**Background**

We build assembly and packing machines that run two shifts a day. Many stations pick up a part, turn it and set it down with one gripper. We need a pneumatic swivel-linear drive unit: an air-driven unit whose single tool shaft both turns and moves lengthways. Operators change set-ups often and aren't gentle with them.

**Goals**

- Stroke 50 mm and swing up to 270°, used separately or together.
- Theoretical torque, before seal friction: 10 N m at 6 bar and 13.3 N m at 8 bar. Theoretical thrust: at least 294 N at 6 bar in the weaker direction.
- Move 9 kg lengthways at 500 mm/s, and land it softly at 8 bar.
- Swing at 1,080°/s with light tools (0.00017 kg m²). Heavier tools may be throttled.
- Carry 0.8 N m on the tool while it travels, and 90 N sideways at the shaft's end while it stands.
- Each end of the swing can be set to any angle with hand tools, without opening the unit.
- Worn seals and guides can be replaced in a workshop.

**Constraints**

- Air at 2.5 to 8 bar, filtered; -10 to 60 °C.
- At most 420 mm long with the shaft drawn in, within a 130 mm circle, and at most 4.5 kg.
- Tool end: 16 mm diameter, 5 mm key to DIN 6885, M5 centre thread.
- Mounting: size 8 slot nuts, and a 40 mm diameter for centring at the tool end.
- Air ports: G1/8 to ISO 228. The stroke is sensed by standard 8 mm T-slot proximity switches.
- 1,500 units a year. This is a premium component: reliability comes before price, but price still counts.

The designer's answer:

**One shaft that turns and slides**

Four numbers shape the unit: 13.3 N m, 270°, 294 N on the weaker stroke, and 9 kg arriving at 500 mm/s. Everything has to stay inside a 130 mm circle.

I start with the swing. A rack and pinion is the familiar way. One 32 mm piston gives 482 N at 6 bar, so 10 N m needs a pinion radius of 21 mm, and 270° needs 98 mm of rack travel. Travel plus rack is then at least 196 mm crosswise, which doesn't fit. Twin racks are shorter but bring more bores, more seals and backlash. A vane needs only a round chamber. Two vanes would double the torque but leave less than 180°, so it is one vane and one fixed divider.

With a chamber 76 mm across and 28.5 mm long, and a hub of 32 mm, the torque is 0.6 x 28.5 x (38² - 16²) / 2 = 10.2 N m. The R4 corners, which the seals need, take that to 10.0.

For the stroke I could carry the whole swivel unit on a slide, but then its mass and hoses travel with the tool. Instead both drives stand still, in line, on one through rod. A 32 mm piston on a 20 mm rod gives 0.6 x (804 - 314) = 294 N back. To the rear the rod is a 10 mm square, so outward it gives 0.6 x (804 - 100) = 422 N.

The square slides through a bush in the vane's hollow shaft, and so the rod turns at any point of its stroke. A ball spline would run more easily but costs more, and the load doesn't ask for it. Over 24 mm of bush, with flats 4.46 mm to each side of their middle, the edge pressure is 3T / (4 x 24 x 4.46²): 1.3 MPa sliding under 0.8 N m, and 21 MPa standing under 13.3 N m. A heavy tool's landing brings about 800 x 0.0383 - 13.3 = 17.3 N m, or 27 MPa. Oil-filled sintered bronze suits the sliding; its maker must confirm the 27 MPa. The square itself then sees 17,300 / (0.208 x 10³) = 83 MPa in torsion, easy for tempered 42CrMo4, which bears over 200 reversed. The rod is turned, milled, ground and hard chromed.

**Keeping 8 bar behind a moving vane**

A bare vane blade 4.4 mm thick and 22 mm tall would see 0.8 x 22² / 2 over 4.4² / 6, or 60 MPa, reversing on every swing. That is too much for warm polyamide, so a wedge braces the blade out to radius 30. It is cored from both ends to keep its walls at 2 mm. The free tip sees only 8 MPa; the wedge's root is still to be worked out at 60 °C. Vane and divider are moulded in PA6-GF30 with TPU lips moulded on. Milled aluminium cores would save one tool each, but the lips need a mould anyway.

The chamber is two turned housings in 6061, hard anodised where the lips run. At 8 bar they are pushed apart by at most 0.8 x 5,281 = 4.2 kN, or 1.1 kN on each of four M5 screws. Tightened to 5 N m, each clamps with about 5 kN.

The hollow shaft is C45, turned, fluted and nickel-plated. Seven flutes stand on an eight-part pitch, so vane and lever fit one way only.

**Landing without a hammer**

At the end of the stroke, 9 kg brings 1.1 J. The air adds 563 N x 1.8 mm = 1.0 J, and gravity a little more. A TPU ring 7 mm thick takes this at each end. I estimate 1.8 mm of squeeze and a 2.5 kN peak.

If the piston landed on a fixed face, it would brake the swing. So it lands on parts that turn: the shaft's nose at the rear, and a stainless sleeve at the front. Each stands on a double-row angular contact bearing that presses against a solid shoulder. The sleeve's bearing also has a snap ring. Between 20 and 60 °C its aluminium seat grows 37 x 11e-6 x 40 = 0.016 mm more than the bearing, and the press is only 0.012 mm.

On the outward landing the rolled collar of the piston holds back the load. That is about 1.9 kN on a 23 mm² step in the rod, or 83 MPa. It is the joint I will watch in the endurance test.

The swing could end with the vane on the divider, but that loads plastic and can't be adjusted. A lever outside, on the rear end of the shaft, meets buffered M12 screws at radius 38.3 instead: 13.3 N m is 347 N standing, and about 0.8 kN on landing. Each screw sits in a holder that locks to teeth under a graduated ring, at 3° pitch. The screw's 4 mm of fine travel is 6°, so every angle can be reached. One M6 screw frees a holder, and a spring lifts its clamp piece off the teeth.

The holders are investment cast in stainless steel, with their tongues and threads machined. The clamp pieces are sintered, since teeth and lugs then come from the press. The lever is milled. Stop screws and nuts are turned, and the buffers moulded.

**Air, barrel and mounting**

The barrel is a 6063 extrusion, 74 mm across. Its profile carries three mounting slots, two switch slots, the air duct to the front, and hollow corners that save weight. The front cap comes from a similar profile and carries the 40 mm collar.

A turned flange joins barrel and drum and holds the two cylinder ports; the rear housing holds the two for the vane. All four are G1/8 and stand still, so no hose moves. At 500 mm/s the air runs through a 3 mm duct at about 704 x 500 / 7.1 mm/s, or 50 m/s, which is moderate.

I buy the bearings, liner, rod and piston seals, wiper, guide band, magnets, O-rings, snap rings, pins and screws. There are no cables in the unit.

**Building and opening it**

Bush, square seal, damping ring and bearing go on the shaft, and the shaft into the front housing. The divider is laid on the vane's hub from the side, so that no lip passes another, and both are pushed on together. The rear housing closes the chamber. Clamp pieces, ring, lever and stops follow. Then come flange and barrel, the rod from the front, and the cap with its sleeve.

For service, the key is taken out first; four screws then free the cap, and the rod comes out with its piston. The wiper comes out from the front. The bush is driven out from the rear once its seal is out. Worn vane lips mean a new vane or divider, because they are bonded.

**Check against the brief**

- **Stroke and swing:** met. The stroke is 50 mm, and the swing is 270° with both holders moved up to the pin. A stop screw turned out too far lets the lever strike its holder unbuffered, and without a holder the vane strikes the divider. The screw needs an end stop, which isn't in the model yet.
- **Torque and thrust:** met as theoretical values: 10.0 and 13.3 N m, 294 N. Seals take about 2 N m and 40 N, so the tool gets roughly 8 N m and 250 N at 6 bar.
- **9 kg at 500 mm/s, landing at 8 bar:** to be tested. I expect the bearings to stand over 5 kN along the axis; their maker must confirm it.
- **1,080°/s with light tools:** to be tested. Heavier tools must land with 0.2 J at most. A tool of 0.01 kg m² may then swing at only about 360°/s. That is the price of plain buffers in place of shock absorbers.
- **0.8 N m while travelling:** met by pressure, 1.3 MPa, where sintered bronze takes about 10 sliding; wear is to be tested.
- **90 N sideways:** met. With the rod out, the liner carries 90 x 178 / 43 = 373 N, or 0.9 MPa, and the guide band 283 N, or 1.1 MPa. Such liners take over 100 MPa standing, and acetal over 10.
- **Setting the swing:** met, from outside.
- **Workshop service:** met, with a press, the bush's mandrel and snap-ring pliers. A worn liner is changed together with its sleeve.
- **2.5 to 8 bar, -10 to 60 °C:** missed for lifting 9 kg at 2.5 bar; the rest is to be tested. The vane's lips are the open question, and at 2.5 bar friction takes about half the torque. It also leaves only about 80 N of thrust on the way back, too little to lift 9 kg. Before release, either the buyer agrees that such loads are lifted at 4 bar and above only, where 0.4 x 490 - 40 = 156 N stands against their 88 N, or the cylinder gets a wider bore and its landing forces are worked out again.
- **Size:** met. The length is 377.5 mm, and the stop screws reach a 117.3 mm circle.
- **Mass:** 3.4 kg by estimate, against 4.5, so met; to be weighed.
- **Tool end, mounting and ports:** met: 16 mm with a 5 mm key and M5, 8.4 mm slots, a 40 mm collar, G1/8.
- **Switches:** the slots fit; switching through the barrel's wall is to be tested.
- **Two shifts a day:** not shown. The buyer must name the cycles a year, and the life of bearings, lips and buffers be worked out from them.
- **Price at 1,500 a year:** not costed.

Lever and rod run in the open, so the machine around the unit must guard them. It has to fence off the moving tool anyway, and a hood on the unit would cover the stops that operators set. So the unit has no guard of its own. The buyer has yet to agree to this; the manual, still to be written, must demand the machine's guard and show how far lever and rod reach. The model still has the 32 mm piston, without the wider bore.

design.py (build123d, millimetres) builds the pieces and their assembly, and ends with product, the parts list, where each made piece names the folder of its shop programs. Its other words: bodies: what moves as one, the first standing still; joins: how the copies of a body hold; joints: a tree, each at 0 in the pose drawn; after: joints that move first; flexible: thin and springy; stops: copies that meet at the end of a range; springs: their two ends; order: each copy with the way it comes from, and how far; show: about six seconds of the product at work; stands: false if it is held, hung or bolted down; mounted: what a wall, door or bench holds; in_place: wound, tied or threaded where it sits; yearly: how many are made in a year; spec: the ratings, loads, sizes and flows of such a product; drives: what moves each axis; tools: tool points with their payload. Part 1 of 2:

FILE: design.py
"""Pneumatic swivel-linear drive: 32 mm bore, 50 mm stroke, 270 degrees, elastic stops.

Every piece has the rod's axis as its own z, the ports toward its +y, and its rear end toward -z.
Names that end in _X are stations along the drive, counted from the face of the scale ring.
A turned section is two lists of (diameter, z, edge): edge > 0 is a chamfer, edge < 0 a radius.
"""

from math import atan, cos, degrees, radians, sin, sqrt, tan

from build123d import *


# Ratings
BORE = 32
STROKE = 50
SWIVEL = 270
MOST_BAR = 8

# Stations
TAIL_X = -92.5
SHAFT_X = -21
LEVER_X = -17
LIP_X = 5.8  # depth of the clamp groove's lips
STEP_X = 13
HOUSING_X = 14.5
SEAM_X = 38
JOINT_X = 40
CHAMBER_X = (21, 49.5)
FLANGE_X = 56.5
BARREL_X = 76
CAP_X = 177
COLLAR_X = 205
NOSE_END_X = 88.5
MOUTH_X = 236
SHOULDER_X = 240
TIP_X = 285
VANE_X = sum(CHAMBER_X) / 2

# Fits
PILOT_PLAY = 0.04  # the barrel's spigots
DRUM_PLAY = 0.09  # the pilots between the drum's pieces
BEARING_GRIP, BEARING_SLIP = 0.012, 0.015  # each bearing has one ring pressed and one that slides
PRESS = 0.03  # the piston's reamed bore on the ground rod
BUSH_GRIP, LINER_GRIP, VANE_GRIP = 0.05, 0.04, 0.08
DRILL_POINT = tan(radians(20))  # height of a 140 degree point over its radius

# Metric screws: tap drill, clearance hole, counterbore, pitch
SCREWS = {5: (4.2, 5.5, 10, 0.8), 6: (5, 6.6, 11, 1)}
DOWEL_D, DOWEL_LENGTH, DOWEL_DEPTH, DOWEL_EDGE = 4, 10, 5.5, 0.4
DOWEL_RUN_OUT = 0.7  # drilled beyond the reamer
DOWEL_PLAY = 0.1  # in flange and cap: the barrel's spigots centre them, and its dowels only clock them

# Ball bearings: bore, outside, width
REAR_BEARING = (20, 37, 9)  # 61904
FRONT_BEARING = (30, 42, 10)  # 3806, two rows in angular contact: takes the blow of the stroke back
SLEEVE_BEARING = (25, 37, 10)  # 3805, likewise: takes the blow of the stroke out, and the rod's side load
REAR_BEARING_X, FRONT_BEARING_X, SLEEVE_BEARING_X = 1, 52, 193
REAR_SEAT_X, FRONT_SEAT_X, SLEEVE_SEAT_X = REAR_BEARING_X + REAR_BEARING[2], FRONT_BEARING_X + FRONT_BEARING[2], SLEEVE_BEARING_X + SLEEVE_BEARING[2]
REAR_SEAT_D, REAR_JOURNAL = REAR_BEARING[1] - BEARING_GRIP, REAR_BEARING[0] - BEARING_SLIP
FRONT_SEAT_D, FRONT_JOURNAL = FRONT_BEARING[1] + BEARING_SLIP, FRONT_BEARING[0] + BEARING_GRIP
SLEEVE_SEAT_D, SLEEVE_JOURNAL = SLEEVE_BEARING[1] - BEARING_GRIP, SLEEVE_BEARING[0] - 0.02  # the journal grows 0.01 over the liner
FRONT_SHOULDER_D = 38.5  # housing and flange touch the front bearing's outer ring only
BEARING_PLAY, BEARING_FLOAT = 0.1, 0.2  # the flange shuts the front bearing in; the shaft floats in the rear one

# Snap rings: inside, outside, width, as they lie in their grooves
SHAFT_RING, SEAL_RING, RING_PLAY = (24, 27.5, 1.2), (17.2, 20.7, 1), 0.1
CAP_RING = (33.4, 38, 1.2)  # shuts the sleeve's bearing in
CAP_RING_X = SLEEVE_BEARING_X - CAP_RING[2]


def section(origin, *rows):
    """Rows (diameter, station, edge) as seen from a piece's own origin."""
    return [(d, round(x - origin, 3), edge[0] if edge else 0) for d, x, *edge in rows]


def polar(radius, angle):
    """A place at that angle from the top, toward the far side."""
    return radius * sin(radians(angle)), radius * cos(radians(angle))


# Drum
DRUM_D = 107
AXIS_Z = DRUM_D / 2
BOLT_R = 46.5
RING_BOLTS = [polar(BOLT_R, a) for a in (45, 135, 225, 315)]
FLANGE_BOLTS = [polar(BOLT_R, a) for a in (0, 90, 180, 270)]
HEAD_DEPTH = {5: 5.5, 6: 6.8}
RING_DOWEL = polar(BOLT_R, 0)
FLANGE_DOWEL = polar(BOLT_R, 157.5)
CHAMBER_D, CHAMBER_CORNER, HUB_D = 76, 4, 32  # the seals' corners have this radius too, which leads them into the bore
DIVIDER_PINS = [(-6.7, 30), (6.7, 30)]
DIVIDER_PIN_LENGTH, DIVIDER_PIN_DEPTH = 35, 3.5

# Air ports: G1/8 to ISO 228
PORT_D, PORT_PITCH, PORT_DRILL = 9.73, 0.907, 8.8
PORT_FACE_D, PORT_FACE_R, PORT_MOUTH = 15, 52.5, 10.5
PORT_THREAD, PORT_DEPTH = 8, 9.6
VANE_PORT_X, VANE_PORT_ANGLE = 26, 20
CYLINDER_PORT_X, CYLINDER_PORT_ANGLE = 67, 25
DUCT_D = 3
SHORT_DUCT_OFFSET = 2.5  # from the middle of its port, to pass the nose's O-ring
DUCT = (-20.5, 14.3)  # the long duct to the front chamber
PLUG_X, PLUG_D, PLUG_SEAT, PLUG_DEPTH = 192, 3.5, 3.4, 4
CROSS_DUCT_SLANT, CROSS_DUCT_LENGTH = 20, 31  # it slants rearward, and opens behind the sleeve's O-ring

# Scale ring
RING_D, RING_BORE = 105, 65
RING_ROOM = 81  # the groove for the clamp pieces
RING_OUT = section(0, (RING_D, 0, 0.7), (RING_D, 12, 0.3), (101, 12), (101, HOUSING_X, 0.3))
RING_IN = section(0, (RING_BORE, 0, 0.2), (RING_BORE, LIP_X), (RING_ROOM, LIP_X), (RING_ROOM, HOUSING_X, 0.4))
TICK_R = {1: (45.4, 47.7), 10: (44.2, 47.7), 30: (45.4, 50.1)}  # every so many degrees: from, to
TICK_DEPTH, TICK_ANGLE, TICK_CLEAR = 0.3, 60, 7
TICKS = [(a, *TICK_R[30 if a % 30 == 0 else 10 if a % 10 == 0 else 1]) for a in range(45, 45 + SWIVEL)
         if TICK_CLEAR <= (a - 45) % 90 <= 90 - TICK_CLEAR]
PIN_R, PIN_D, PIN_BORE, PIN_LENGTH, PIN_OUT = 40, 4, 3, 8, 2.4  # spring pins are drawn as fitted; free they are 4.3
TOOTH_PITCH, NOTCH_DEPTH, NOTCH_END = 3, 0.7, 37  # locking teeth under the ring

# Housing halves
BOSS_D = 50.5
NECK_D, JOINT_D, PILOT_D = 43, 103, 50
MOUTH_D, MOUTH_LEAD = CHAMBER_D + 0.3, 1  # a lead-in so shallow that the seals' lips still close the joint
VANE_SHOULDER_D = 28
REAR_OUT = section(0, (BOSS_D, 0, 0.2), (BOSS_D, LIP_X, 0.2), (NECK_D, LIP_X), (NECK_D, STEP_X),
                   (RING_ROOM - DRUM_PLAY, STEP_X, 0.4), (RING_ROOM - DRUM_PLAY, HOUSING_X), (DRUM_D, HOUSING_X, 0.4),
                   (DRUM_D, SEAM_X, 0.2), (JOINT_D - DRUM_PLAY, SEAM_X), (JOINT_D - DRUM_PLAY, JOINT_X, 0.5))
REAR_IN = section(0, (REAR_SEAT_D, 0, 0.7), (REAR_SEAT_D, REAR_SEAT_X), (33, REAR_SEAT_X), (33, 11), (26, 11, 0.3), (26, CHAMBER_X[0], 0.3),
                  (CHAMBER_D, CHAMBER_X[0], -CHAMBER_CORNER), (CHAMBER_D, JOINT_X - MOUTH_LEAD), (MOUTH_D, JOINT_X))
FRONT_OUT = section(SEAM_X, (DRUM_D, SEAM_X + 0.1, 0.2), (DRUM_D, FLANGE_X, 0.3), (PILOT_D - DRUM_PLAY, FLANGE_X),
                    (PILOT_D - DRUM_PLAY, FRONT_SEAT_X - BEARING_PLAY, 0.4))
FRONT_IN = section(SEAM_X, (JOINT_D, SEAM_X + 0.1, 0.3), (JOINT_D, JOINT_X), (MOUTH_D, JOINT_X), (CHAMBER_D, JOINT_X + MOUTH_LEAD),
                   (CHAMBER_D, CHAMBER_X[1], -CHAMBER_CORNER), (VANE_SHOULDER_D + 0.6, CHAMBER_X[1], 0.3), (VANE_SHOULDER_D + 0.6, 51.4),
                   (FRONT_SHOULDER_D, 51.4), (FRONT_SHOULDER_D, FRONT_BEARING_X), (FRONT_SEAT_D, FRONT_BEARING_X),
                   (FRONT_SEAT_D, FRONT_SEAT_X - BEARING_PLAY, 0.5))
GLAND_R, GLAND_WIDTH, GLAND_DEPTH = 41, 2.7, 1.55  # for the O-ring 80 x 2

# Port flange
LAND_D, LAND_END_X, NOSE_D = 34, 68, 30  # the shaft's seal land, and its nose
NOSE_GLAND_X, TURNING_GLAND, TURNING_DEPTH, TURNING_GAP = 63.8, 2.6, 1.65, 0.1  # for the O-rings 34 x 2
NOSE_GLAND_D, NOSE_BORE = LAND_D + 2 * TURNING_DEPTH, LAND_D + 2 * TURNING_GAP
SPIGOT_SEAT_D, SPIGOT, REBATE_D, REBATE = 37.2, 3, 41, 1.15  # for the O-rings 37 x 1.5
VENT, VENT_D = (-5.6, 22.8), 2  # from the front bearing's room, between two seals, into a sensor slot
FLANGE_OUT = section(FLANGE_X, (DRUM_D, FLANGE_X, 0.3), (DRUM_D, BARREL_X, 0.3))
FLANGE_IN = section(FLANGE_X, (PILOT_D, FLANGE_X, 0.4), (PILOT_D, FRONT_SEAT_X + BEARING_PLAY), (FRONT_SHOULDER_D, FRONT_SEAT_X + BEARING_PLAY),
                    (FRONT_SHOULDER_D, 62.6), (NOSE_BORE, 62.6, 0.3), (NOSE_BORE, NOSE_GLAND_X), (NOSE_GLAND_D, NOSE_GLAND_X),
                    (NOSE_GLAND_D, NOSE_GLAND_X + TURNING_GLAND), (NOSE_BORE, NOSE_GLAND_X + TURNING_GLAND), (NOSE_BORE, 67.6),
                    (SPIGOT_SEAT_D, 67.6), (SPIGOT_SEAT_D, BARREL_X - REBATE, 0.2), (REBATE_D, BARREL_X - REBATE), (REBATE_D, BARREL_X))

# Barrel and front cap
FLATS, CORNER, CORNER_BLEND, SEAM_EDGE = 74, 10, 1.5, 0.4
BARREL_LENGTH, CAP_LENGTH, COLLAR_D = CAP_X - BARREL_X, COLLAR_X - CAP_X, 40
TIE = 27
TIES = [(TIE, TIE), (-TIE, TIE), (-TIE, -TIE), (TIE, -TIE)]
TIE_THREAD, TIE_BOSS = 16, 5.8
BARREL_DOWEL = (-DUCT[0], DUCT[1])
BARREL_DUCT_D, DUCT_POCKET_D = 4, 8  # for the O-rings 4.5 x 1.5
CHANNEL_WIDTH, CHANNEL_FLOOR, CHANNEL_BLEND = 25, 26, 0.6
SENSOR_SLOT_AT, SENSOR_MOUTH = 5.6, 5.2  # for 8 mm T-slot proximity switches
SENSOR_LIP, SENSOR_WIDTH, SENSOR_DEPTH = 1.8, 6.6, 5
SLOT_MOUTH, SLOT_LIP, SLOT_WIDTH, SLOT_DEPTH, SLOT_CORNER = 8.4, 4.5, 18, 12, 3  # for size 8 slot nuts
PROFILE_WALL, PROFILE_CORE_R = 3.2, 22  # the hollows in the profile's corners
CAP_GROOVE, CAP_TOP_GROOVE = 0.9, 0.5
BARREL_OUT = section(0, (SPIGOT_SEAT_D - PILOT_PLAY, -SPIGOT, 0.4), (SPIGOT_SEAT_D - PILOT_PLAY, BARREL_LENGTH + SPIGOT, 0.4))
BARREL_IN = section(0, (BORE, -SPIGOT, 0.8), (BORE, BARREL_LENGTH + SPIGOT, 0.8))
INLET_D, INLET_X, INLET_RAMP = 38.4, (180.6, 185.3), 1.5  # a relief, so that the sleeve's O-ring passes the cross duct unhurt
SEAT_RAMP = 0.8  # leads the bearing out of the snap ring's groove into its seat
COLLAR_BORE, WIPER_D, WIPER_WIDTH, WIPER_X = 31, 32, 6, 227
LONG_DUCT_END = PLUG_X - CAP_X - (FLATS / 2 + DUCT[0]) * tan(radians(CROSS_DUCT_SLANT)) + DUCT_D / 2 + 0.5
CAP_OUT = section(CAP_X, (COLLAR_D, CAP_X), (COLLAR_D, MOUTH_X, 0.8))
CAP_IN = section(CAP_X, (REBATE_D, CAP_X), (REBATE_D, CAP_X + REBATE), (SPIGOT_SEAT_D, CAP_X + REBATE, 0.4), (SPIGOT_SEAT_D, INLET_X[0]),
                 (INLET_D, INLET_X[0]), (INLET_D, INLET_X[1]), (SPIGOT_SEAT_D, INLET_X[1] + INLET_RAMP), (SPIGOT_SEAT_D, CAP_RING_X - RING_PLAY),
                 (CAP_RING[1], CAP_RING_X - RING_PLAY), (CAP_RING[1], SLEEVE_BEARING_X), (SLEEVE_SEAT_D, SLEEVE_BEARING_X + SEAT_RAMP),
                 (SLEEVE_SEAT_D, SLEEVE_SEAT_X), (COLLAR_BORE, SLEEVE_SEAT_X, 0.3), (COLLAR_BORE, WIPER_X),
                 (WIPER_D, WIPER_X), (WIPER_D, MOUTH_X, 0.8))

# Rod and piston
SQUARE, SQUARE_ROUND, ROD_D, ROD_END_D, TAIL_EDGE = 10, 13.4, 20, 16, 0.4
ROD_RUN_D, CHROME = ROD_D - 0.05, 0.015  # as ground; the plating brings it to 19.98
DAMPER_D, DAMPER_BORE, DAMPER = 29.4, 21, 7  # 85 Shore A
DAMPER_SEAT = (22.8, 23.8, 1.5)  # for its skirt, in the nose and in the sleeve: mouth, groove, the length of each
AIR_SLOTS, AIR_SLOT_WIDTH, AIR_SLOT_DEPTH = 4, 2.5, 1.5  # let the air at the whole piston while it lies on the ring
PISTON_X, PISTON_LENGTH, PISTON_BORE, PISTON_D = NOSE_END_X + DAMPER, 26, 14, 31.6
CRIMP_D, CRIMP_LENGTH, CRIMP_COLLAR_D = 12.8, 2.5, 16
SQUARE_END_X = PISTON_X - 2 * CRIMP_LENGTH
ROD_OUT = section(TAIL_X, (PISTON_BORE - 0.1, SQUARE_END_X), (PISTON_BORE - 0.1, PISTON_X - CRIMP_LENGTH),
                  (CRIMP_D, PISTON_X - CRIMP_LENGTH), (CRIMP_D, PISTON_X), (PISTON_BORE + PRESS, PISTON_X, 0.3),
                  (PISTON_BORE + PRESS, PISTON_X + PISTON_LENGTH), (ROD_RUN_D, PISTON_X + PISTON_LENGTH, 0.3),
                  (ROD_RUN_D, SHOULDER_X - 2.5), (18.2, SHOULDER_X), (ROD_END_D, SHOULDER_X), (ROD_END_D, TIP_X, 0.6))
KEY_X, KEY_WIDTH, KEY_LENGTH, KEY_SEAT = 247, 5, 36, 3  # DIN 6885 A
KEY_GRIP = 0.02  # the seat is P9
TIP_THREAD, TIP_DEPTH = 12.5, 17  # M5 centre thread to DIN 332
PISTON_SEAL = (24, 2.5, 5.9)  # groove: diameter, from, to
GUIDE_BAND = (29, 7.5, 15.5)
RING_MAGNET = (20, 30, 16.8, 22)  # inside, outside, and its seat from, to
RING_MAGNET_WIDTH = 5
PISTON_OUT = section(0, (CRIMP_COLLAR_D, -CRIMP_LENGTH), (CRIMP_COLLAR_D, 0), (PISTON_D, 0, 0.5), (PISTON_D, PISTON_SEAL[1]),
                     PISTON_SEAL[:2], PISTON_SEAL[::2], (PISTON_D, PISTON_SEAL[2]), (PISTON_D, GUIDE_BAND[1]), GUIDE_BAND[:2],
                     GUIDE_BAND[::2], (PISTON_D, GUIDE_BAND[2]), (PISTON_D, RING_MAGNET[2], 0.3),
                     (RING_MAGNET[0] - 0.1, RING_MAGNET[2]), (RING_MAGNET[0] - 0.1, RING_MAGNET[3], 0.4))
PISTON_IN = section(0, (CRIMP_D, -CRIMP_LENGTH), (CRIMP_D, 0), (PISTON_BORE, 0), (PISTON_BORE, RING_MAGNET[3], 0.4))
DISC_OUT = section(RING_MAGNET[3], (RING_MAGNET[1], RING_MAGNET[3], 0.3), (RING_MAGNET[1], PISTON_LENGTH, 0.3))
DISC_IN = section(RING_MAGNET[3], (PISTON_BORE + 0.1, RING_MAGNET[3], 0.3), (PISTON_BORE + 0.1, PISTON_LENGTH, 0.4))


def damper_seat(x, way):
    """The rows of a damping ring's seat, from its mouth at station x inward along way."""
    mouth, groove, length = DAMPER_SEAT
    return [(mouth, x, 0.3), (mouth, x + way * length), (groove, x + way * length), (groove, x + 2 * way * length)]


# Hollow shaft
SHAFT_END_D, SHAFT_BORE, CIRCLIP_GROOVE, CIRCLIP = 17, 14, 16.2, 1  # circlip DIN 471 17 x 1
TEETH = 8  # one flute is left out, so that vane and lever go on one way only
VANE_TEETH = (24.8, 10.7, 4)  # tip diameter, root radius, radius of the flutes
LEVER_TEETH = (19.95, 8.7, 2.5)
LEVER_TEETH_END_X, TEETH_PLAY = -2, 0.03
SEAL_HEIGHT = 2  # of the vane's seal
HUB_X = (CHAMBER_X[0] + SEAL_HEIGHT, CHAMBER_X[1] - SEAL_HEIGHT)  # the vane lies between a snap ring and a shoulder

# Square bush: its square shank clocks it in the shaft before its collar is pressed home; a drift from the rear takes it out
BUSH_X, BUSH_LENGTH, BUSH_COLLAR, BUSH_D = 54.5, 24, 10, 19.5
BUSH_EDGE, BUSH_LAND = 0.3, 0.15  # each lead-in ends in a flat for the punch
SHANK, SHANK_ROUND, SHANK_PLAY, SHANK_PILOT, CHIP_ROOM = 16, 18.5, 0.1, 16.3, (18.8, 2)
BUSH_PLAY = 0.08  # it is pressed in on a mandrel of this size; 0.05 on the plated rod
SEAL_X = BUSH_X + BUSH_LENGTH
BUSH_SEAT_X = SEAL_X - BUSH_COLLAR

# Square seal, 90 Shore A: its heel lies on the bush, two pegs clock it there, and it comes out through the nose
SEAL_ROOM_D, SQUARE_SEAL_WIDTH, SQUARE_SEAL_SQUEEZE, HEEL_PLAY = 20, 4.5, 0.3, 0.05
CUP_LIP, CUP_DEPTH, LIP_LEAD, LIP_MOUTH = 1.1, 2.3, 0.8, 0.2
PEGS, PEG_D, PEG_LENGTH = [(0, 7.5), (0, -7.5)], 1.5, 2
SEAL_RING_X = SEAL_X + SQUARE_SEAL_WIDTH + 0.4

SHAFT_OUT = section(SHAFT_X, (SHAFT_END_D, SHAFT_X, 0.5), (SHAFT_END_D, LEVER_X - CIRCLIP - RING_PLAY),
                    (CIRCLIP_GROOVE, LEVER_X - CIRCLIP - RING_PLAY), (CIRCLIP_GROOVE, LEVER_X), (SHAFT_END_D, LEVER_X),
                    (SHAFT_END_D, LEVER_X + 0.5), (LEVER_TEETH[0], LEVER_X + 0.5, 0.4), (LEVER_TEETH[0], REAR_BEARING_X),
                    (REAR_JOURNAL, REAR_BEARING_X), (REAR_JOURNAL, REAR_SEAT_X + BEARING_FLOAT), (VANE_TEETH[0], REAR_SEAT_X + BEARING_FLOAT, 0.4),
                    (VANE_TEETH[0], HUB_X[0] - SHAFT_RING[2] - RING_PLAY), (SHAFT_RING[0], HUB_X[0] - SHAFT_RING[2] - RING_PLAY),
                    (SHAFT_RING[0], HUB_X[0]), (VANE_TEETH[0], HUB_X[0]), (VANE_TEETH[0], HUB_X[1]), (VANE_SHOULDER_D, HUB_X[1]),
                    (VANE_SHOULDER_D, FRONT_BEARING_X), (FRONT_JOURNAL, FRONT_BEARING_X, 0.5), (FRONT_JOURNAL, FRONT_SEAT_X),
                    (LAND_D, FRONT_SEAT_X, 0.4), (LAND_D, LAND_END_X), (NOSE_D, LAND_END_X + 4), (NOSE_D, NOSE_END_X, 0.3))
SHAFT_IN = section(SHAFT_X, (SHAFT_BORE, SHAFT_X, 0.2), (SHAFT_BORE, BUSH_X - CHIP_ROOM[1]), (CHIP_ROOM[0], BUSH_X - CHIP_ROOM[1]),
                   (CHIP_ROOM[0], BUSH_X), (SHANK_PILOT, BUSH_X), (SHANK_PILOT, BUSH_SEAT_X), (BUSH_D, BUSH_SEAT_X), (BUSH_D, SEAL_X - 0.8),
                   (SEAL_ROOM_D, SEAL_X), (SEAL_ROOM_D, SEAL_RING_X), (SEAL_RING[1], SEAL_RING_X), (SEAL_RING[1], SEAL_RING_X + SEAL_RING[2] + RING_PLAY),
                   (SEAL_ROOM_D, SEAL_RING_X + SEAL_RING[2] + RING_PLAY), (SEAL_ROOM_D, NOSE_END_X - 2 * DAMPER_SEAT[2], 0.4),
                   *damper_seat(NOSE_END_X, -1)[::-1])

# Front sleeve: both its seals lie behind the bearing, and its liner lies under it
SLEEVE_X, SLEEVE_END_X = PISTON_X + PISTON_LENGTH + STROKE + DAMPER, 210
SLEEVE_RIM_D, SLEEVE_RIM_X = SPIGOT_SEAT_D - 2 * TURNING_GAP, (186.3, CAP_RING_X - 0.5)
SLEEVE_GLAND_X, SLEEVE_GLAND_D = (sum(SLEEVE_RIM_X) - TURNING_GLAND) / 2, SPIGOT_SEAT_D - 2 * TURNING_DEPTH
LINER_D, LINER_LENGTH = 22, 20
LINER_BORE = ROD_D + 0.06  # free; it closes 0.03 as it is pressed in, and leaves 0.05 on the plated rod
LINER_X = SLEEVE_END_X - LINER_LENGTH
ROD_SEAL_X, ROD_SEAL_D, ROD_SEAL_WIDTH, SLEEVE_BORE = 183.5, 26, 5, 20.4
SLEEVE_OUT = section(SLEEVE_X, (NOSE_D, SLEEVE_X, 0.3), (NOSE_D, SLEEVE_RIM_X[0]), (SLEEVE_RIM_D, SLEEVE_RIM_X[0], 0.3),
                     (SLEEVE_RIM_D, SLEEVE_GLAND_X), (SLEEVE_GLAND_D, SLEEVE_GLAND_X), (SLEEVE_GLAND_D, SLEEVE_GLAND_X + TURNING_GLAND),
                     (SLEEVE_RIM_D, SLEEVE_GLAND_X + TURNING_GLAND), (SLEEVE_RIM_D, SLEEVE_RIM_X[1], 0.3), (28, SLEEVE_RIM_X[1]),
                     (28, SLEEVE_BEARING_X), (SLEEVE_JOURNAL, SLEEVE_BEARING_X), (SLEEVE_JOURNAL, SLEEVE_SEAT_X), (SHAFT_RING[0], SLEEVE_SEAT_X),
                     (SHAFT_RING[0], SLEEVE_SEAT_X + SHAFT_RING[2] + RING_PLAY), (24.9, SLEEVE_SEAT_X + SHAFT_RING[2] + RING_PLAY),
                     (24.9, SLEEVE_END_X, 0.5))
SLEEVE_IN = section(SLEEVE_X, *damper_seat(SLEEVE_X, 1), (SLEEVE_BORE, SLEEVE_X + 2 * DAMPER_SEAT[2], 0.3), (SLEEVE_BORE, ROD_SEAL_X),
                    (ROD_SEAL_D, ROD_SEAL_X), (ROD_SEAL_D, ROD_SEAL_X + ROD_SEAL_WIDTH), (SLEEVE_BORE, ROD_SEAL_X + ROD_SEAL_WIDTH),
                    (SLEEVE_BORE, LINER_X), (LINER_D, LINER_X), (LINER_D, SLEEVE_END_X, 0.4))

# Vane and divider
HALF_CHAMBER = (CHAMBER_X[1] - CHAMBER_X[0]) / 2
SEAL_SQUEEZE, SEAL_CLEAR = 0.35, 0.4
HALF_CORE = HALF_CHAMBER - SEAL_HEIGHT
BLADE, BLADE_R, WEB, DRAFT = 4.4, CHAMBER_D / 2 - SEAL_HEIGHT, 3, 0.6
BAND, LIP, GATE_PAD = 4, 0.4, 3  # narrow lips of 75 Shore A keep the friction near 2 N m
LIP_BACK = 25  # the slope behind each lip of a band, so that the air can't fold it over
HUB_RING_BORE = 28.3  # the spread snap ring passes; under pressure the rings lean on it and on the shaft's shoulder
DIVIDER_LIP_D, DIVIDER_GROOVE_D = 31.1, 32.5  # the divider's band toward the vane's hub
ROOT_FILLET, POCKET_FILLET, WEB_FILLET, BLADE_CORNER = 1.2, 1, 0.8, CHAMBER_CORNER - SEAL_HEIGHT
VANE_WEDGE, WEDGE_WALL = [(-8.4, -11), (-7, -30), (7, -30), (8.4, -11)], 2
DIVIDER_WEB = [(3.2, 18.6), (9.8, 28.5), (9.8, 31.5), (6, 35.2), (-6, 35.2), (-9.8, 31.5), (-9.8, 28.5), (-3.2, 18.6)]
POST_D, POST_BORE, POST_TIE, POST_CLEAR = 7.6, DOWEL_D + 0.05, 2.6, 0.1

# Stop lever
LEVER_HUB_D, LEVER_THICK, LEVER_BOSS_D = 35, 15.3, 24
LEVER_LENGTH = REAR_BEARING_X - BEARING_FLOAT - LEVER_X
LEVER_ROOT, LEVER_WAIST, LEVER_END = (7.4, 15), 32, 44.6
BELLY_AT, BELLY_HALF, BELLY_R = 38, 4.8, 25
POINTER_HALF, POINTER_R, LEVER_FILLET = 1.2, 45.6, 3.2
MAGNET_R, MAGNET_D, MAGNET_LENGTH = 40.5, 4, 3

# Stop holders: x runs outward along the holder, y along its stop screw
HOLDER_TILT, HOLDER_TRAVEL, HOLDER_DEPTH = 6, 30, 20
HOLDER_INNER_R, HOLDER_INNER_ANGLE = 19.6, 53.8
HOLDER_BOTTOM, HOLDER_TOP, HOLDER_END, HOLDER_BULGE = 12.4, 30, 46.2, 1.6
HOLDER_CHIN = [(16.1, 11.2), (21, 10.7), (30.5, HOLDER_BOTTOM)]
CLAMP_R, CLAMP_ANGLE, CLAMP_HEAD_DEPTH = 28.9, 39, 6.2
CLAMP_AT = (CLAMP_R * cos(radians(CLAMP_ANGLE)), CLAMP_R * sin(radians(CLAMP_ANGLE)))
POCKET = [(19.4, 23.7), (22.4, 27.7), (37.5, 27.7), (37.5, 22.2), (35.7, 22.2), (35.7, 14), (26, 14)]
POCKET_DEPTH, CLAMP_BOSS_R, STOP_BOSS_R, CAST_FILLET, HOLDER_BLEND = 8, 6.9, 8, 0.5, 0.4
BRACKET_GROOVE, BRACKET_HOLE = (41.7, 44.3, 0.4), (39.3, 18.3, 1.8, 2.4)  # seat for a switch bracket
TONGUE_HEIGHT, TONGUE_PLAY, TONGUE_EDGE = 5.3, 0.05, 0.3  # milled; they keep the holder square in the ring's slot
TONGUE_R = (BOSS_D / 2 + TONGUE_PLAY, RING_BORE / 2 - TONGUE_PLAY)
LUG_SEAT_LENGTH, LUG_SEAT_DEPTH, LUG_SEAT_CORNER, LUG_PLAY = 12, 1.8, 2.2, 0.06  # between the tongues, for the clamp piece's lugs
SPRING_ROOM_D, SPRING_ROOM_DEPTH = 8, 9
RELIEF = [(33.4, HOLDER_BOTTOM), (39, 14.2), (44, 14.2), (44, HOLDER_BOTTOM)]  # lets the lever press the buffer 2.5 mm
RELIEF_DEPTH, BUFFER_ROOM_D, BUFFER_ROOM_TOP = 17.6, 12.6, 16.5
STOP_AT, STOP_D, STOP_PITCH, STOP_TOP, STOP_LENGTH = 38.3, 12, 1.75, 39, 23
STOP_SOCKET, STOP_SOCKET_DEPTH = 4, 4.5
BUFFER_D, BUFFER_PAD, BUFFER_SEAT = 9.6, 5, 4  # 95 Shore A; the pad covers the screw's end, and passes the holder's thread
BUFFER_BORE, BUFFER_MOUTH, BUFFER_LIP, BUFFER_VENT = 6.9, 6.3, 1.2, 2  # its stem snaps behind a lip; a pin through the vent pushes it out
NUT_FLATS, NUT_HEIGHT = 15, 4
FINE_TRAVEL = 4  # 6 degrees at the lever
STOP_OUT = section(0, (STOP_D, 0, 1), (STOP_D, STOP_LENGTH, 0.6))

# Clamp piece
CLAMP_IN, CLAMP_OUT, CLAMP_HALF_ANGLE, CLAMP_THICK = 21.9, 40, 14.5, 6
TOOTH_FROM, TOOTH_TO, TOOTH_HEIGHT, TOOTH_BASE, CLAMP_TEETH = 33.3, 36.8, 0.5, 1.3, 9
LUG_SPAN, LUG_GAP, LUG_BORE, LUG_HEIGHT, LUG_CLEAR = 9.6, 5.2, 6.4, 7.1, 0.1  # two lugs rise beside the screw and key the holder to the teeth
CLAMP_RELEASE = 1.1

# Release spring: with 6 N it holds the undone clamp piece square and off the teeth
SPRING_WIRE, SPRING_D, SPRING_COILS, SPRING_FREE = 0.6, 7.6, 4.5, 16
SPRING_FITTED = round(SPRING_ROOM_DEPTH + LIP_X - LUG_HEIGHT, 3)

UP = (Align.CENTER, Align.CENTER, Align.MIN)
DOWN = (Align.CENTER, Align.CENTER, Align.MAX)


def half_section(outside, inside=None):
    """The sketch of a turned piece, with its chamfers and radii."""
    rows = outside + (inside[::-1] if inside else [(0, outside[-1][1], 0), (0, outside[0][1], 0)])
    with BuildSketch(Plane.XZ) as sketch:
        Polygon(*[(d / 2, z) for d, z, _ in rows], align=None)
        for d, z, edge in rows:
            if edge:
                corner = sketch.vertices().sort_by_distance((d / 2, z, 0))[0]
                chamfer(corner, edge) if edge > 0 else fillet(corner, -edge)
    return sketch.sketch


def bored(inside):
    """What the boring bar takes out of a piece that isn't round outside."""
    blank = [(DRUM_D, inside[0][1], 0), (DRUM_D, inside[-1][1], 0)]
    with BuildPart() as bore:
        revolve(half_section(blank), Axis.Z)
        revolve(half_section(blank, inside), Axis.Z, mode=Mode.SUBTRACT)
    return bore.part


def drilled(*steps, point=True):
    """What the drills take out of a blind hole, from z = 0 down: (diameter, depth) for each step."""
    rows, top = [(0, 0)], 0
    for d, depth in steps:
        rows += [(d / 2, -top), (d / 2, -depth)]
        top = depth
    with BuildPart() as hole:
        with BuildSketch(Plane.XZ):
            Polygon(*rows, (0, -top - point * DRILL_POINT * steps[-1][0] / 2), align=None)
        revolve(axis=Axis.Z)
    return hole.part


def front_face(z):
    return Plane.XY.offset(z)


def rear_face(z):
    """The plane at z, looking rearward; see from_rear for places on it."""
    return Plane((0, 0, z), x_dir=(1, 0, 0), z_dir=(0, 0, -1))


def from_rear(*places):
    return [(x, -y) for x, y in places]


def port_plane(angle, z):
    """The floor of a port's spot face."""
    return Plane((*polar(PORT_FACE_R, angle), z), x_dir=(0, 0, 1), z_dir=(*polar(1, angle), 0))


def port():
    """A G1/8 port with its spot face and countersink."""
    with BuildPart() as cut:
        add(drilled((PORT_D, PORT_THREAD), (PORT_DRILL, PORT_DEPTH)))
        Cylinder(PORT_FACE_D / 2, 2, align=UP)
        Cone(PORT_D / 2, PORT_MOUTH / 2, (PORT_MOUTH - PORT_D) / 2, align=DOWN)
    return cut.part


def dowel_hole(depth=DOWEL_DEPTH, play=0):
    d = DOWEL_D + play
    with BuildPart() as hole:
        add(drilled((d, depth), (d - 0.2, depth + DOWEL_RUN_OUT)))
        Cone(d / 2, d / 2 + DOWEL_EDGE, DOWEL_EDGE, align=DOWN)
    return hole.part


def screw_seat(size, through):
    """Counterbore and clearance hole for a socket screw."""
    return drilled((SCREWS[size][2], HEAD_DEPTH[size]), (SCREWS[size][1], through), point=False)


def flute_places(teeth):
    return [polar(teeth[1] + teeth[2], (k + 0.5) * 360 / TEETH) for k in range(1, TEETH)]


def toothed_bore(teeth, play):
    """The sketch of a hub's bore on the shaft's teeth."""
    with BuildSketch() as sketch:
        Circle(teeth[0] / 2 + play)
        with Locations(*flute_places(teeth)):
            Circle(teeth[2] - play, mode=Mode.SUBTRACT)
    return sketch.sketch


def square(flats, corners):
    """The sketch of a square whose corners lie on a circle."""
    with BuildSketch() as sketch:
        Rectangle(flats, flats)
        Circle(corners / 2, mode=Mode.INTERSECT)
    return sketch.sketch


def rod_square(grow=0.0):
    return square(SQUARE + grow, SQUARE_ROUND + grow)


def shank_square(grow=0.0):
    return square(SHANK + grow, SHANK_ROUND + grow)


def octagon():
    with BuildSketch() as sketch:
        Rectangle(FLATS, FLATS)
        chamfer(sketch.vertices(), CORNER)
        fillet(sketch.vertices(), CORNER_BLEND)
    return sketch.sketch


def barrel_profile():
    """The extruded section, without its bore, duct and screw channels."""
    face, floor = FLATS / 2, FLATS / 2 - SLOT_DEPTH
    with BuildSketch() as sketch:
        add(octagon())
        with Locations((0, CHANNEL_FLOOR)):
            RectangleRounded(CHANNEL_WIDTH, FLATS, CHANNEL_BLEND, align=(Align.CENTER, Align.MIN), mode=Mode.SUBTRACT)
        for x in (-SENSOR_SLOT_AT, SENSOR_SLOT_AT):
            with Locations((x, CHANNEL_FLOOR)):
                Rectangle(SENSOR_MOUTH, 2 * SENSOR_LIP + 2, mode=Mode.SUBTRACT)
            with Locations((x, CHANNEL_FLOOR - (SENSOR_LIP + SENSOR_DEPTH) / 2)):
                RectangleRounded(SENSOR_WIDTH, SENSOR_DEPTH - SENSOR_LIP, 0.5, mode=Mode.SUBTRACT)
        half = [(face, SLOT_MOUTH / 2 + 0.4), (face - 0.4, SLOT_MOUTH / 2), (face - SLOT_LIP, SLOT_MOUTH / 2), (face - SLOT_LIP, SLOT_WIDTH / 2),
                (floor + SLOT_CORNER, SLOT_WIDTH / 2), (floor, SLOT_WIDTH / 2 - SLOT_CORNER)]
        with PolarLocations(0, 3, start_angle=180, angular_range=270):
            Polygon(*half, *[(x, -y) for x, y in half[::-1]], align=None, mode=Mode.SUBTRACT)
        add(barrel_hollows(), mode=Mode.SUBTRACT)
    return sketch.sketch


def barrel_hollows():
    """Voids that keep the profile's walls even."""
    outer, slot, channel = FLATS / 2 - PROFILE_WALL, SLOT_WIDTH / 2 + PROFILE_WALL, CHANNEL_WIDTH / 2 + PROFILE_WALL
    near, far = TIE - TIE_BOSS, TIE - TIE_BOSS / 2
    core = sqrt(PROFILE_CORE_R**2 - slot**2)
    below = [(slot, -core), (slot, -outer), (near, -outer), (near, -far), (far, -near), (outer, -near), (outer, -slot), (core, -slot)]
    beside = [(TIE - 1, slot), (outer, slot), (outer, near), (TIE - 1, near)]
    above = [(channel, near - 1), (near, near - 1), (near, outer), (channel, outer)]
    with BuildSketch() as sketch:
        for hollow in (below, beside, above):
            Polygon(*hollow, align=None)
        fillet(sketch.vertices(), 1.5)
        mirror(about=Plane.YZ)
    return sketch.sketch


def cap_profile():
    """The extruded section of the front cap: shallow grooves carry on the barrel's slots."""
    face = FLATS / 2
    with BuildSketch() as sketch:
        add(octagon())
        with Locations((0, face)):
            Rectangle(CHANNEL_WIDTH, 2 * CAP_TOP_GROOVE, mode=Mode.SUBTRACT)
        with PolarLocations(0, 3, start_angle=180, angular_range=270):
            Polygon((face, SLOT_MOUTH / 2 + 0.4), (face - CAP_GROOVE, SLOT_MOUTH / 2 - 0.5), (face - CAP_GROOVE, 0.5 - SLOT_MOUTH / 2),
                    (face, -SLOT_MOUTH / 2 - 0.4), align=None, mode=Mode.SUBTRACT)
    return sketch.sketch


def seam_block(length, end):
    """The octagon with the edge broken at one end, which shows as the seam of barrel and cap."""
    with BuildPart() as block:
        extrude(octagon(), length)
        chamfer(block.edges().group_by(Axis.Z)[end], SEAM_EDGE)
    return block.part


def make_barrel():
    with BuildPart() as barrel:
        extrude(barrel_profile(), BARREL_LENGTH, dir=(0, 0, 1))
        add(seam_block(BARREL_LENGTH, -1), mode=Mode.INTERSECT)
        revolve(half_section(BARREL_OUT), Axis.Z)  # the spigots at both ends
        add(bored(BARREL_IN), mode=Mode.SUBTRACT)
        with BuildSketch():
            with Locations(*TIES):
                Circle(SCREWS[6][0] / 2)
            with Locations(DUCT):
                Circle(BARREL_DUCT_D / 2)
        extrude(amount=BARREL_LENGTH, mode=Mode.SUBTRACT)
        for face, seen in ((front_face(BARREL_LENGTH), lambda *places: places), (rear_face(0), from_rear)):
            with Locations(face):
                with Locations(*TIES):
                    Cylinder(3, TIE_THREAD, align=DOWN, mode=Mode.SUBTRACT)
                with Locations(*seen(DUCT)):
                    Cylinder(DUCT_POCKET_D / 2, REBATE, align=DOWN, mode=Mode.SUBTRACT)
                with Locations(*seen(BARREL_DOWEL)):
                    add(dowel_hole(), mode=Mode.SUBTRACT)
    return barrel.part


def plug_plane():
    """The mouth of the cap's cross duct, looking out along the drill."""
    slant = radians(CROSS_DUCT_SLANT)
    return Plane((-FLATS / 2, DUCT[1], PLUG_X - CAP_X), x_dir=(0, 1, 0), z_dir=(-cos(slant), 0, sin(slant)))


def make_front_cap():
    with BuildPart() as cap:
        extrude(cap_profile(), CAP_LENGTH, dir=(0, 0, 1))
        add(seam_block(CAP_LENGTH, 0), mode=Mode.INTERSECT)
        revolve(half_section(CAP_OUT), Axis.Z)  # the collar, a smooth centring spigot
        add(bored(CAP_IN), mode=Mode.SUBTRACT)
        with Locations(front_face(CAP_LENGTH)), Locations(*TIES):
            add(screw_seat(6, CAP_LENGTH), mode=Mode.SUBTRACT)
        with Locations(rear_face(0)):
            with Locations(*from_rear(DUCT)):
                add(drilled((BARREL_DUCT_D, LONG_DUCT_END)), mode=Mode.SUBTRACT)
            with Locations(*from_rear(BARREL_DOWEL)):
                add(dowel_hole(play=DOWEL_PLAY), mode=Mode.SUBTRACT)
        with Locations(plug_plane().offset(1)):
            add(drilled((PLUG_SEAT, PLUG_DEPTH + 1), (DUCT_D, CROSS_DUCT_LENGTH + 1)), mode=Mode.SUBTRACT)
    return cap.part


def make_port_flange():
    length, port_z = BARREL_X - FLANGE_X, CYLINDER_PORT_X - FLANGE_X
    with BuildPart() as flange:
        revolve(half_section(FLANGE_OUT, FLANGE_IN), Axis.Z)
        with Locations(*[port_plane(side * CYLINDER_PORT_ANGLE, port_z) for side in (1, -1)]):
            add(port(), mode=Mode.SUBTRACT)
        with Locations(port_plane(CYLINDER_PORT_ANGLE, port_z + SHORT_DUCT_OFFSET)):  # short duct to the rear chamber
            add(drilled((DUCT_D, PORT_FACE_R - SPIGOT_SEAT_D / 2 + 0.5)), mode=Mode.SUBTRACT)
        with Locations(Plane((DUCT[0], PORT_FACE_R - PORT_THREAD, port_z), z_dir=(0, 1, 0))):  # down to the long duct
            add(drilled((DUCT_D, PORT_FACE_R - PORT_THREAD - DUCT[1])), mode=Mode.SUBTRACT)
        with Locations(front_face(length)):
            with Locations(DUCT):
                add(drilled((BARREL_DUCT_D, length - port_z + DUCT_D / 2 + 0.5)), mode=Mode.SUBTRACT)
            with Locations(*FLANGE_BOLTS):
                add(screw_seat(5, length), mode=Mode.SUBTRACT)
            with Locations(VENT):
                Cylinder(VENT_D / 2, BARREL_X - FRONT_SEAT_X, align=DOWN, mode=Mode.SUBTRACT)
            with Locations(BARREL_DOWEL):
                add(dowel_hole(play=DOWEL_PLAY), mode=Mode.SUBTRACT)
        with Locations(rear_face(0)):
            with Locations(*TIES):
                add(screw_seat(6, length), mode=Mode.SUBTRACT)
            with Locations(*from_rear(FLANGE_DOWEL)):
                add(dowel_hole(), mode=Mode.SUBTRACT)
    return flange.part


def make_front_housing():
    with BuildPart() as housing:
        revolve(half_section(FRONT_OUT, FRONT_IN), Axis.Z)
        with BuildSketch(front_face(JOINT_X - SEAM_X)):
            Circle(GLAND_R + GLAND_WIDTH / 2)
            Circle(GLAND_R - GLAND_WIDTH / 2, mode=Mode.SUBTRACT)
        extrude(amount=GLAND_DEPTH, mode=Mode.SUBTRACT)
        with Locations(front_face(FLANGE_X - SEAM_X)):
            with Locations(*RING_BOLTS, *FLANGE_BOLTS):
                Cylinder(2.5, FLANGE_X - JOINT_X, align=DOWN, mode=Mode.SUBTRACT)  # M5
            with Locations(FLANGE_DOWEL):
                add(dowel_hole(), mode=Mode.SUBTRACT)
        with Locations(rear_face(CHAMBER_X[1] - SEAM_X)), Locations(*from_rear(*DIVIDER_PINS)):
            add(dowel_hole(DIVIDER_PIN_DEPTH), mode=Mode.SUBTRACT)
    return housing.part


def make_rear_housing():
    with BuildPart() as housing:
        revolve(half_section(REAR_OUT, REAR_IN), Axis.Z)
        with Locations(front_face(JOINT_X)), Locations(*RING_BOLTS):
            Cylinder(SCREWS[5][1] / 2, JOINT_X - HOUSING_X, align=DOWN, mode=Mode.SUBTRACT)
        with Locations(front_face(CHAMBER_X[0])), Locations(*DIVIDER_PINS):
            add(dowel_hole(DIVIDER_PIN_DEPTH), mode=Mode.SUBTRACT)
        with Locations(rear_face(HOUSING_X)), Locations(*from_rear(RING_DOWEL)):
            add(dowel_hole(), mode=Mode.SUBTRACT)
        with Locations(*[port_plane(side * VANE_PORT_ANGLE, VANE_PORT_X) for side in (1, -1)]):
            add(port(), mode=Mode.SUBTRACT)
            add(drilled((DUCT_D, PORT_FACE_R - CHAMBER_D / 2 + 0.5)), mode=Mode.SUBTRACT)
    return housing.part


def tick(start, end):
    half = TICK_DEPTH * tan(radians(TICK_ANGLE / 2))
    with BuildPart() as groove:
        with BuildSketch(Plane.XZ.offset(-start)):
            Polygon((-2 * half, -TICK_DEPTH), (2 * half, -TICK_DEPTH), (0, TICK_DEPTH), align=None)
        extrude(amount=start - end)
    return groove.part


def notch():
    """One gap between the ring's locking teeth, with the cutter's run-out."""
    with BuildPart() as groove:
        with BuildSketch(Plane.XZ.offset(-NOTCH_END)):
            Polygon((0, -NOTCH_DEPTH), (NOTCH_DEPTH, 0), (-NOTCH_DEPTH, 0), align=None)
        extrude(amount=NOTCH_END - RING_BORE / 2 + 1)
        with BuildSketch(Plane.XZ.offset(-NOTCH_END)):
            Polygon((0, -NOTCH_DEPTH), (NOTCH_DEPTH, 0), (0, 0), align=None)
        revolve(axis=Axis((0, NOTCH_END, 0), (0, 0, 1)), revolution_arc=180)
    return groove.part


def make_scale_ring():
    with BuildPart() as ring:
        revolve(half_section(RING_OUT, RING_IN), Axis.Z)
        with Locations(rear_face(0)):
            with Locations(*RING_BOLTS):
                add(screw_seat(5, HOUSING_X), mode=Mode.SUBTRACT)
            with Locations(*from_rear((0, PIN_R))):
                add(drilled((PIN_D, LIP_X + 0.5)), mode=Mode.SUBTRACT)
        with Locations(front_face(HOUSING_X)), Locations(RING_DOWEL):
            add(dowel_hole(), mode=Mode.SUBTRACT)
        for length in TICK_R.values():
            with Locations(*[Rot(0, 0, -angle) for angle, *reach in TICKS if tuple(reach) == length]):
                add(tick(*length), mode=Mode.SUBTRACT)
        with Locations(front_face(LIP_X)), PolarLocations(0, 360 // TOOTH_PITCH):
            add(notch(), mode=Mode.SUBTRACT)
    return ring.part


def make_rod():
    length = TIP_X - TAIL_X
    with BuildPart() as rod:
        revolve(half_section(ROD_OUT), Axis.Z)
        extrude(rod_square(), SQUARE_END_X - TAIL_X, dir=(0, 0, 1))
        chamfer(rod.edges().group_by(Axis.Z)[0], TAIL_EDGE)
        with BuildSketch(Plane((0, ROD_END_D / 2, KEY_X + KEY_LENGTH / 2 - TAIL_X), x_dir=(0, 0, 1), z_dir=(0, 1, 0))):
            SlotOverall(KEY_LENGTH, KEY_WIDTH - KEY_GRIP)
        extrude(amount=-KEY_SEAT, mode=Mode.SUBTRACT)
        with Locations(front_face(length)):
            add(drilled((5, TIP_THREAD), (SCREWS[5][0], TIP_DEPTH)), mode=Mode.SUBTRACT)
    return rod.part


def make_hollow_shaft():
    with BuildPart() as shaft:
        revolve(half_section(SHAFT_OUT, SHAFT_IN), Axis.Z)
        for teeth, start, end in ((LEVER_TEETH, LEVER_X, LEVER_TEETH_END_X), (VANE_TEETH, REAR_SEAT_X, HUB_X[1])):
            with BuildPart(mode=Mode.SUBTRACT):
                with Locations(*[(x, y, end - SHAFT_X) for x, y in flute_places(teeth)]):
                    Cylinder(teeth[2], end - start, align=DOWN)
                    Sphere(teeth[2], arc_size1=0, align=UP)
        with BuildSketch(front_face(BUSH_X - SHAFT_X)):
            add(shank_square(SHANK_PLAY))
        extrude(amount=BUSH_SEAT_X - BUSH_X, mode=Mode.SUBTRACT)
    return shaft.part


def make_square_bush(stock=0.0):
    """stock is left on the collar and in the square hole for sizing."""
    collar, shank = BUSH_D + BUSH_GRIP + 2 * stock, BUSH_LENGTH - BUSH_COLLAR
    with BuildPart() as bush:
        with BuildSketch(front_face(BUSH_EDGE)):
            add(shank_square())
        extrude(amount=shank - BUSH_EDGE)
        with BuildSketch(front_face(BUSH_EDGE)):
            add(shank_square(-2 * BUSH_LAND))
        extrude(amount=-BUSH_EDGE, taper=45)
        with Locations(front_face(shank)):
            Cylinder(collar / 2, BUSH_COLLAR, align=UP)
        extrude(rod_square(BUSH_PLAY - stock), BUSH_LENGTH, dir=(0, 0, 1), mode=Mode.SUBTRACT)
        with BuildSketch(front_face(BUSH_LENGTH)):
            add(rod_square(BUSH_PLAY + 2 * (BUSH_EDGE + BUSH_LAND)))
        extrude(amount=-BUSH_EDGE, taper=45, mode=Mode.SUBTRACT)
        with Locations(front_face(BUSH_LENGTH)), Locations(*PEGS):
            Cone(PEG_D / 2 - 0.25, PEG_D / 2, PEG_LENGTH + 0.5, align=DOWN, mode=Mode.SUBTRACT)
    return bush.part


def seal_cup():
    """The sketch of the groove between the square seal's lips."""
    with BuildSketch() as sketch:
        Circle(SEAL_ROOM_D / 2 + SQUARE_SEAL_SQUEEZE - CUP_LIP)
        add(rod_square(2 * (CUP_LIP - SQUARE_SEAL_SQUEEZE)), mode=Mode.SUBTRACT)
    return sketch.sketch


def make_square_seal():
    """A U-cup, drawn free: its heel at z = 0 is clear of rod and bore, its lips face the cylinder, and a bevel leads the rod in."""
    edge = SQUARE_SEAL_WIDTH - LIP_LEAD
    with BuildPart() as seal:
        Cone(SEAL_ROOM_D / 2 - HEEL_PLAY, SEAL_ROOM_D / 2 + SQUARE_SEAL_SQUEEZE, SQUARE_SEAL_WIDTH, align=UP)
        for z, grow, end in ((0, HEEL_PLAY, edge), (SQUARE_SEAL_WIDTH, LIP_MOUTH, -LIP_LEAD)):
            with BuildSketch(front_face(z)):
                add(rod_square(2 * grow))
            extrude(amount=end, taper=degrees(atan((SQUARE_SEAL_SQUEEZE + grow) / abs(end))), mode=Mode.SUBTRACT)
        with BuildSketch(front_face(SQUARE_SEAL_WIDTH)):
            add(seal_cup())
        extrude(amount=-CUP_DEPTH, mode=Mode.SUBTRACT)
        with Locations(*PEGS):
            Cone(PEG_D / 2 - 0.2, PEG_D / 2, PEG_LENGTH, align=DOWN)
    return seal.part


def make_piston():
    with BuildPart() as piston:
        revolve(half_section(PISTON_OUT, PISTON_IN), Axis.Z)
    return piston.part


def make_piston_disc():
    with BuildPart() as disc:
        revolve(half_section(DISC_OUT, DISC_IN), Axis.Z)
    return disc.part


def make_front_sleeve():
    with BuildPart() as sleeve:
        revolve(half_section(SLEEVE_OUT, SLEEVE_IN), Axis.Z)
    return sleeve.part

def make_damping_ring():
    """Its face lies at z = -DAMPER, its back on the end of the sleeve or of the shaft's nose; the skirt snaps into their bore."""
    mouth, groove, length = DAMPER_SEAT
    with BuildPart() as ring:
        revolve(half_section(section(0, (DAMPER_D, -DAMPER, -0.8), (DAMPER_D, 0), (mouth, 0), (mouth, length), (groove, length), (groove, 2 * length, 0.6)),
                             section(0, (DAMPER_BORE, -DAMPER, -0.5), (DAMPER_BORE, 2 * length))), Axis.Z)
        with Locations(front_face(-DAMPER)), PolarLocations(DAMPER_D / 2, AIR_SLOTS, start_angle=45):
            Box(DAMPER_D / 2, AIR_SLOT_WIDTH, AIR_SLOT_DEPTH, align=UP, mode=Mode.SUBTRACT)
    return ring.part


def drafted(outline, half):
    """A moulded wall that tapers both ways from the parting at z = 0."""
    with BuildPart() as wall:
        with BuildSketch():
            Polygon(*outline, align=None)
        extrude(amount=half, dir=(0, 0, 1), taper=DRAFT)
        mirror(about=Plane.XY)
    return wall.part


def drafted_round(d, half, sign=1):
    with BuildPart() as post:
        Cone(d / 2, d / 2 - sign * half * tan(radians(DRAFT)), half, align=UP)
        mirror(about=Plane.XY)
    return post.part


def strip(half_width, y0, y1):
    return [(-half_width, y0), (half_width, y0), (half_width, y1), (-half_width, y1)]


def vane_body():
    """Hub and blade, braced by a wedge that is cored from both ends down to a middle web."""
    with BuildPart() as vane:
        with BuildSketch() as wall:
            Circle(HUB_D / 2)
            Polygon(*strip(BLADE / 2, -BLADE_R, 0), align=None)
            Polygon(*VANE_WEDGE, align=None)
            fillet(wall.vertices().filter_by(lambda v: -BLADE_R + 1 < v.Y < -1), ROOT_FILLET)
        extrude(amount=HALF_CORE, taper=DRAFT)
        fillet(vane.edges().group_by(Axis.Z)[-1].sort_by(Axis.Y)[0], BLADE_CORNER)
        with BuildSketch(front_face(WEB / 2)) as pockets:
            Polygon(*VANE_WEDGE, align=None)
            offset(amount=-WEDGE_WALL, kind=Kind.INTERSECTION)
            Rectangle(BLADE, CHAMBER_D, mode=Mode.SUBTRACT)
            Circle(HUB_D / 2, mode=Mode.SUBTRACT)
            fillet(pockets.vertices(), POCKET_FILLET)
        extrude(amount=HALF_CORE, taper=-DRAFT, mode=Mode.SUBTRACT)
        fillet(vane.edges().filter_by_position(Axis.Z, WEB / 2 - 0.1, WEB / 2 + 0.1), WEB_FILLET)
        mirror(about=Plane.XY)
    return vane.part


def make_vane():
    with BuildPart() as vane:
        add(vane_body())
        extrude(toothed_bore(VANE_TEETH, -VANE_GRIP / 2), HALF_CORE, both=True, mode=Mode.SUBTRACT)
    return vane.part


def seal_band(lip_d, groove_d, way):
    """A band with a V between two lips that fills the chamber's section from these diameters outward, on the side way (1: up)."""
    half, corner = HALF_CHAMBER + SEAL_SQUEEZE, -(CHAMBER_CORNER + SEAL_SQUEEZE)
    inner, outer = groove_d / 2, CHAMBER_D / 2 - SEAL_CLEAR
    with BuildPart() as band:
        with BuildSketch(Plane.YZ) as groove:
            with Locations((way * (inner + outer) / 2, 0)):
                Rectangle(outer - inner, 2 * (HALF_CHAMBER - SEAL_CLEAR))
            fillet(groove.vertices().filter_by(lambda v: abs(v.X) > inner + 1), CHAMBER_CORNER - SEAL_CLEAR)
        extrude(amount=BAND / 2, taper=-LIP_BACK)
        mirror(about=Plane.YZ)
        revolve(half_section(section(0, (CHAMBER_D + 2 * SEAL_SQUEEZE, -half, corner), (CHAMBER_D + 2 * SEAL_SQUEEZE, half, corner)),
                             section(0, (lip_d, -half), (lip_d, half))), Axis.Z, mode=Mode.INTERSECT)
    return band.part


def make_vane_seal():
    """The band round the blade, and on each end of the hub a ring with one lip, whose back slopes down to its bore."""
    end_d, base, top = HUB_D - 2 * HALF_CORE * tan(radians(DRAFT)), SEAL_HEIGHT - SEAL_CLEAR, SEAL_HEIGHT + SEAL_SQUEEZE
    with BuildPart() as hub_ring:
        revolve(half_section(section(0, (end_d, 0), (end_d, top)),
                             section(0, (HUB_RING_BORE, 0), (HUB_RING_BORE, base), (end_d - 2 * LIP, top))), Axis.Z)
    with BuildPart() as seal:
        add(seal_band(HUB_D - 1, HUB_RING_BORE, -1))
        with Locations((0, 0.6 - CHAMBER_D / 2 - SEAL_SQUEEZE)):  # the gate's pad, between the lips
            Box(BAND - LIP, 1.1, GATE_PAD)
        with Locations(front_face(HALF_CORE), rear_face(-HALF_CORE)):
            add(hub_ring)
        add(vane_body(), mode=Mode.SUBTRACT)
    return seal.part


def divider_body():
    with BuildPart() as divider:
        add(drafted(strip(BLADE / 2, HUB_D / 2 + SEAL_HEIGHT, BLADE_R), HALF_CORE))
        fillet([divider.edges().group_by(Axis.Z)[end].sort_by(Axis.Y)[-1] for end in (0, -1)], BLADE_CORNER)
        add(drafted(DIVIDER_WEB, WEB / 2))
        reach, height = DIVIDER_PINS[1]
        add(drafted(strip(reach, height - POST_TIE / 2, height + POST_TIE / 2), HALF_CORE - 1))
        with Locations(*DIVIDER_PINS):
            add(drafted_round(POST_D, HALF_CHAMBER - POST_CLEAR))
    return divider.part


def make_divider():
    with BuildPart() as divider:
        add(divider_body())
        with Locations(*DIVIDER_PINS):
            Cylinder(POST_BORE / 2, 2 * HALF_CHAMBER, mode=Mode.SUBTRACT)
    return divider.part


def make_divider_seal():
    with BuildPart() as seal:
        add(seal_band(DIVIDER_LIP_D, DIVIDER_GROOVE_D, 1))
        add(divider_body(), mode=Mode.SUBTRACT)
    return seal.part


def belly(r):
    """Half the lever's width at r along its striking faces."""
    return BELLY_HALF - BELLY_R + sqrt(BELLY_R**2 - (r - BELLY_AT) ** 2)


def lever_outline():
    with BuildSketch() as sketch:
        with BuildLine():
            Polyline((0, 0), (LEVER_ROOT[0], -LEVER_ROOT[1]), (belly(LEVER_WAIST), -LEVER_WAIST))
            ThreePointArc((belly(LEVER_WAIST), -LEVER_WAIST), (BELLY_HALF, -BELLY_AT), (belly(LEVER_END), -LEVER_END))
            Polyline((belly(LEVER_END), -LEVER_END), (POINTER_HALF, -LEVER_END), (0, -POINTER_R))
            mirror(about=Plane.YZ)
        make_face()
        Circle(LEVER_HUB_D / 2)
        fillet([v for v in sketch.vertices() if abs(Vector(v).length - LEVER_HUB_D / 2) < 0.01 and v.Y < -1], LEVER_FILLET)
    return sketch.sketch


def make_stop_lever():
    with BuildPart() as lever:
        extrude(lever_outline(), LEVER_THICK, dir=(0, 0, 1))
        Cylinder(LEVER_BOSS_D / 2, LEVER_LENGTH, align=UP)  # ends just short of the bearing's inner ring
        extrude(toothed_bore(LEVER_TEETH, TEETH_PLAY), LEVER_LENGTH, dir=(0, 0, 1), mode=Mode.SUBTRACT)
        with Locations(front_face(LEVER_LENGTH)):
            Cylinder(REAR_BEARING[0] / 2 + 0.2, LEVER_X + LEVER_LENGTH - LEVER_TEETH_END_X, align=DOWN, mode=Mode.SUBTRACT)
        with Locations((0, -MAGNET_R)):
            Cylinder(MAGNET_D / 2 + 0.05, MAGNET_LENGTH, align=UP, mode=Mode.SUBTRACT)
    return lever.part


def sector(r0, r1, a0, a1):
    """The sketch of a piece of a ring between two angles from +x."""
    with BuildSketch() as sketch:
        Circle(r1)
        Circle(r0, mode=Mode.SUBTRACT)
        Polygon((0, 0), polar(2 * r1, 90 - a0), polar(2 * r1, 90 - a1), align=None, mode=Mode.INTERSECT)
    return sketch.sketch


STOP_AXIS = Plane((STOP_AT, 0, -HOLDER_DEPTH / 2), x_dir=(0, 0, 1), z_dir=(0, 1, 0))
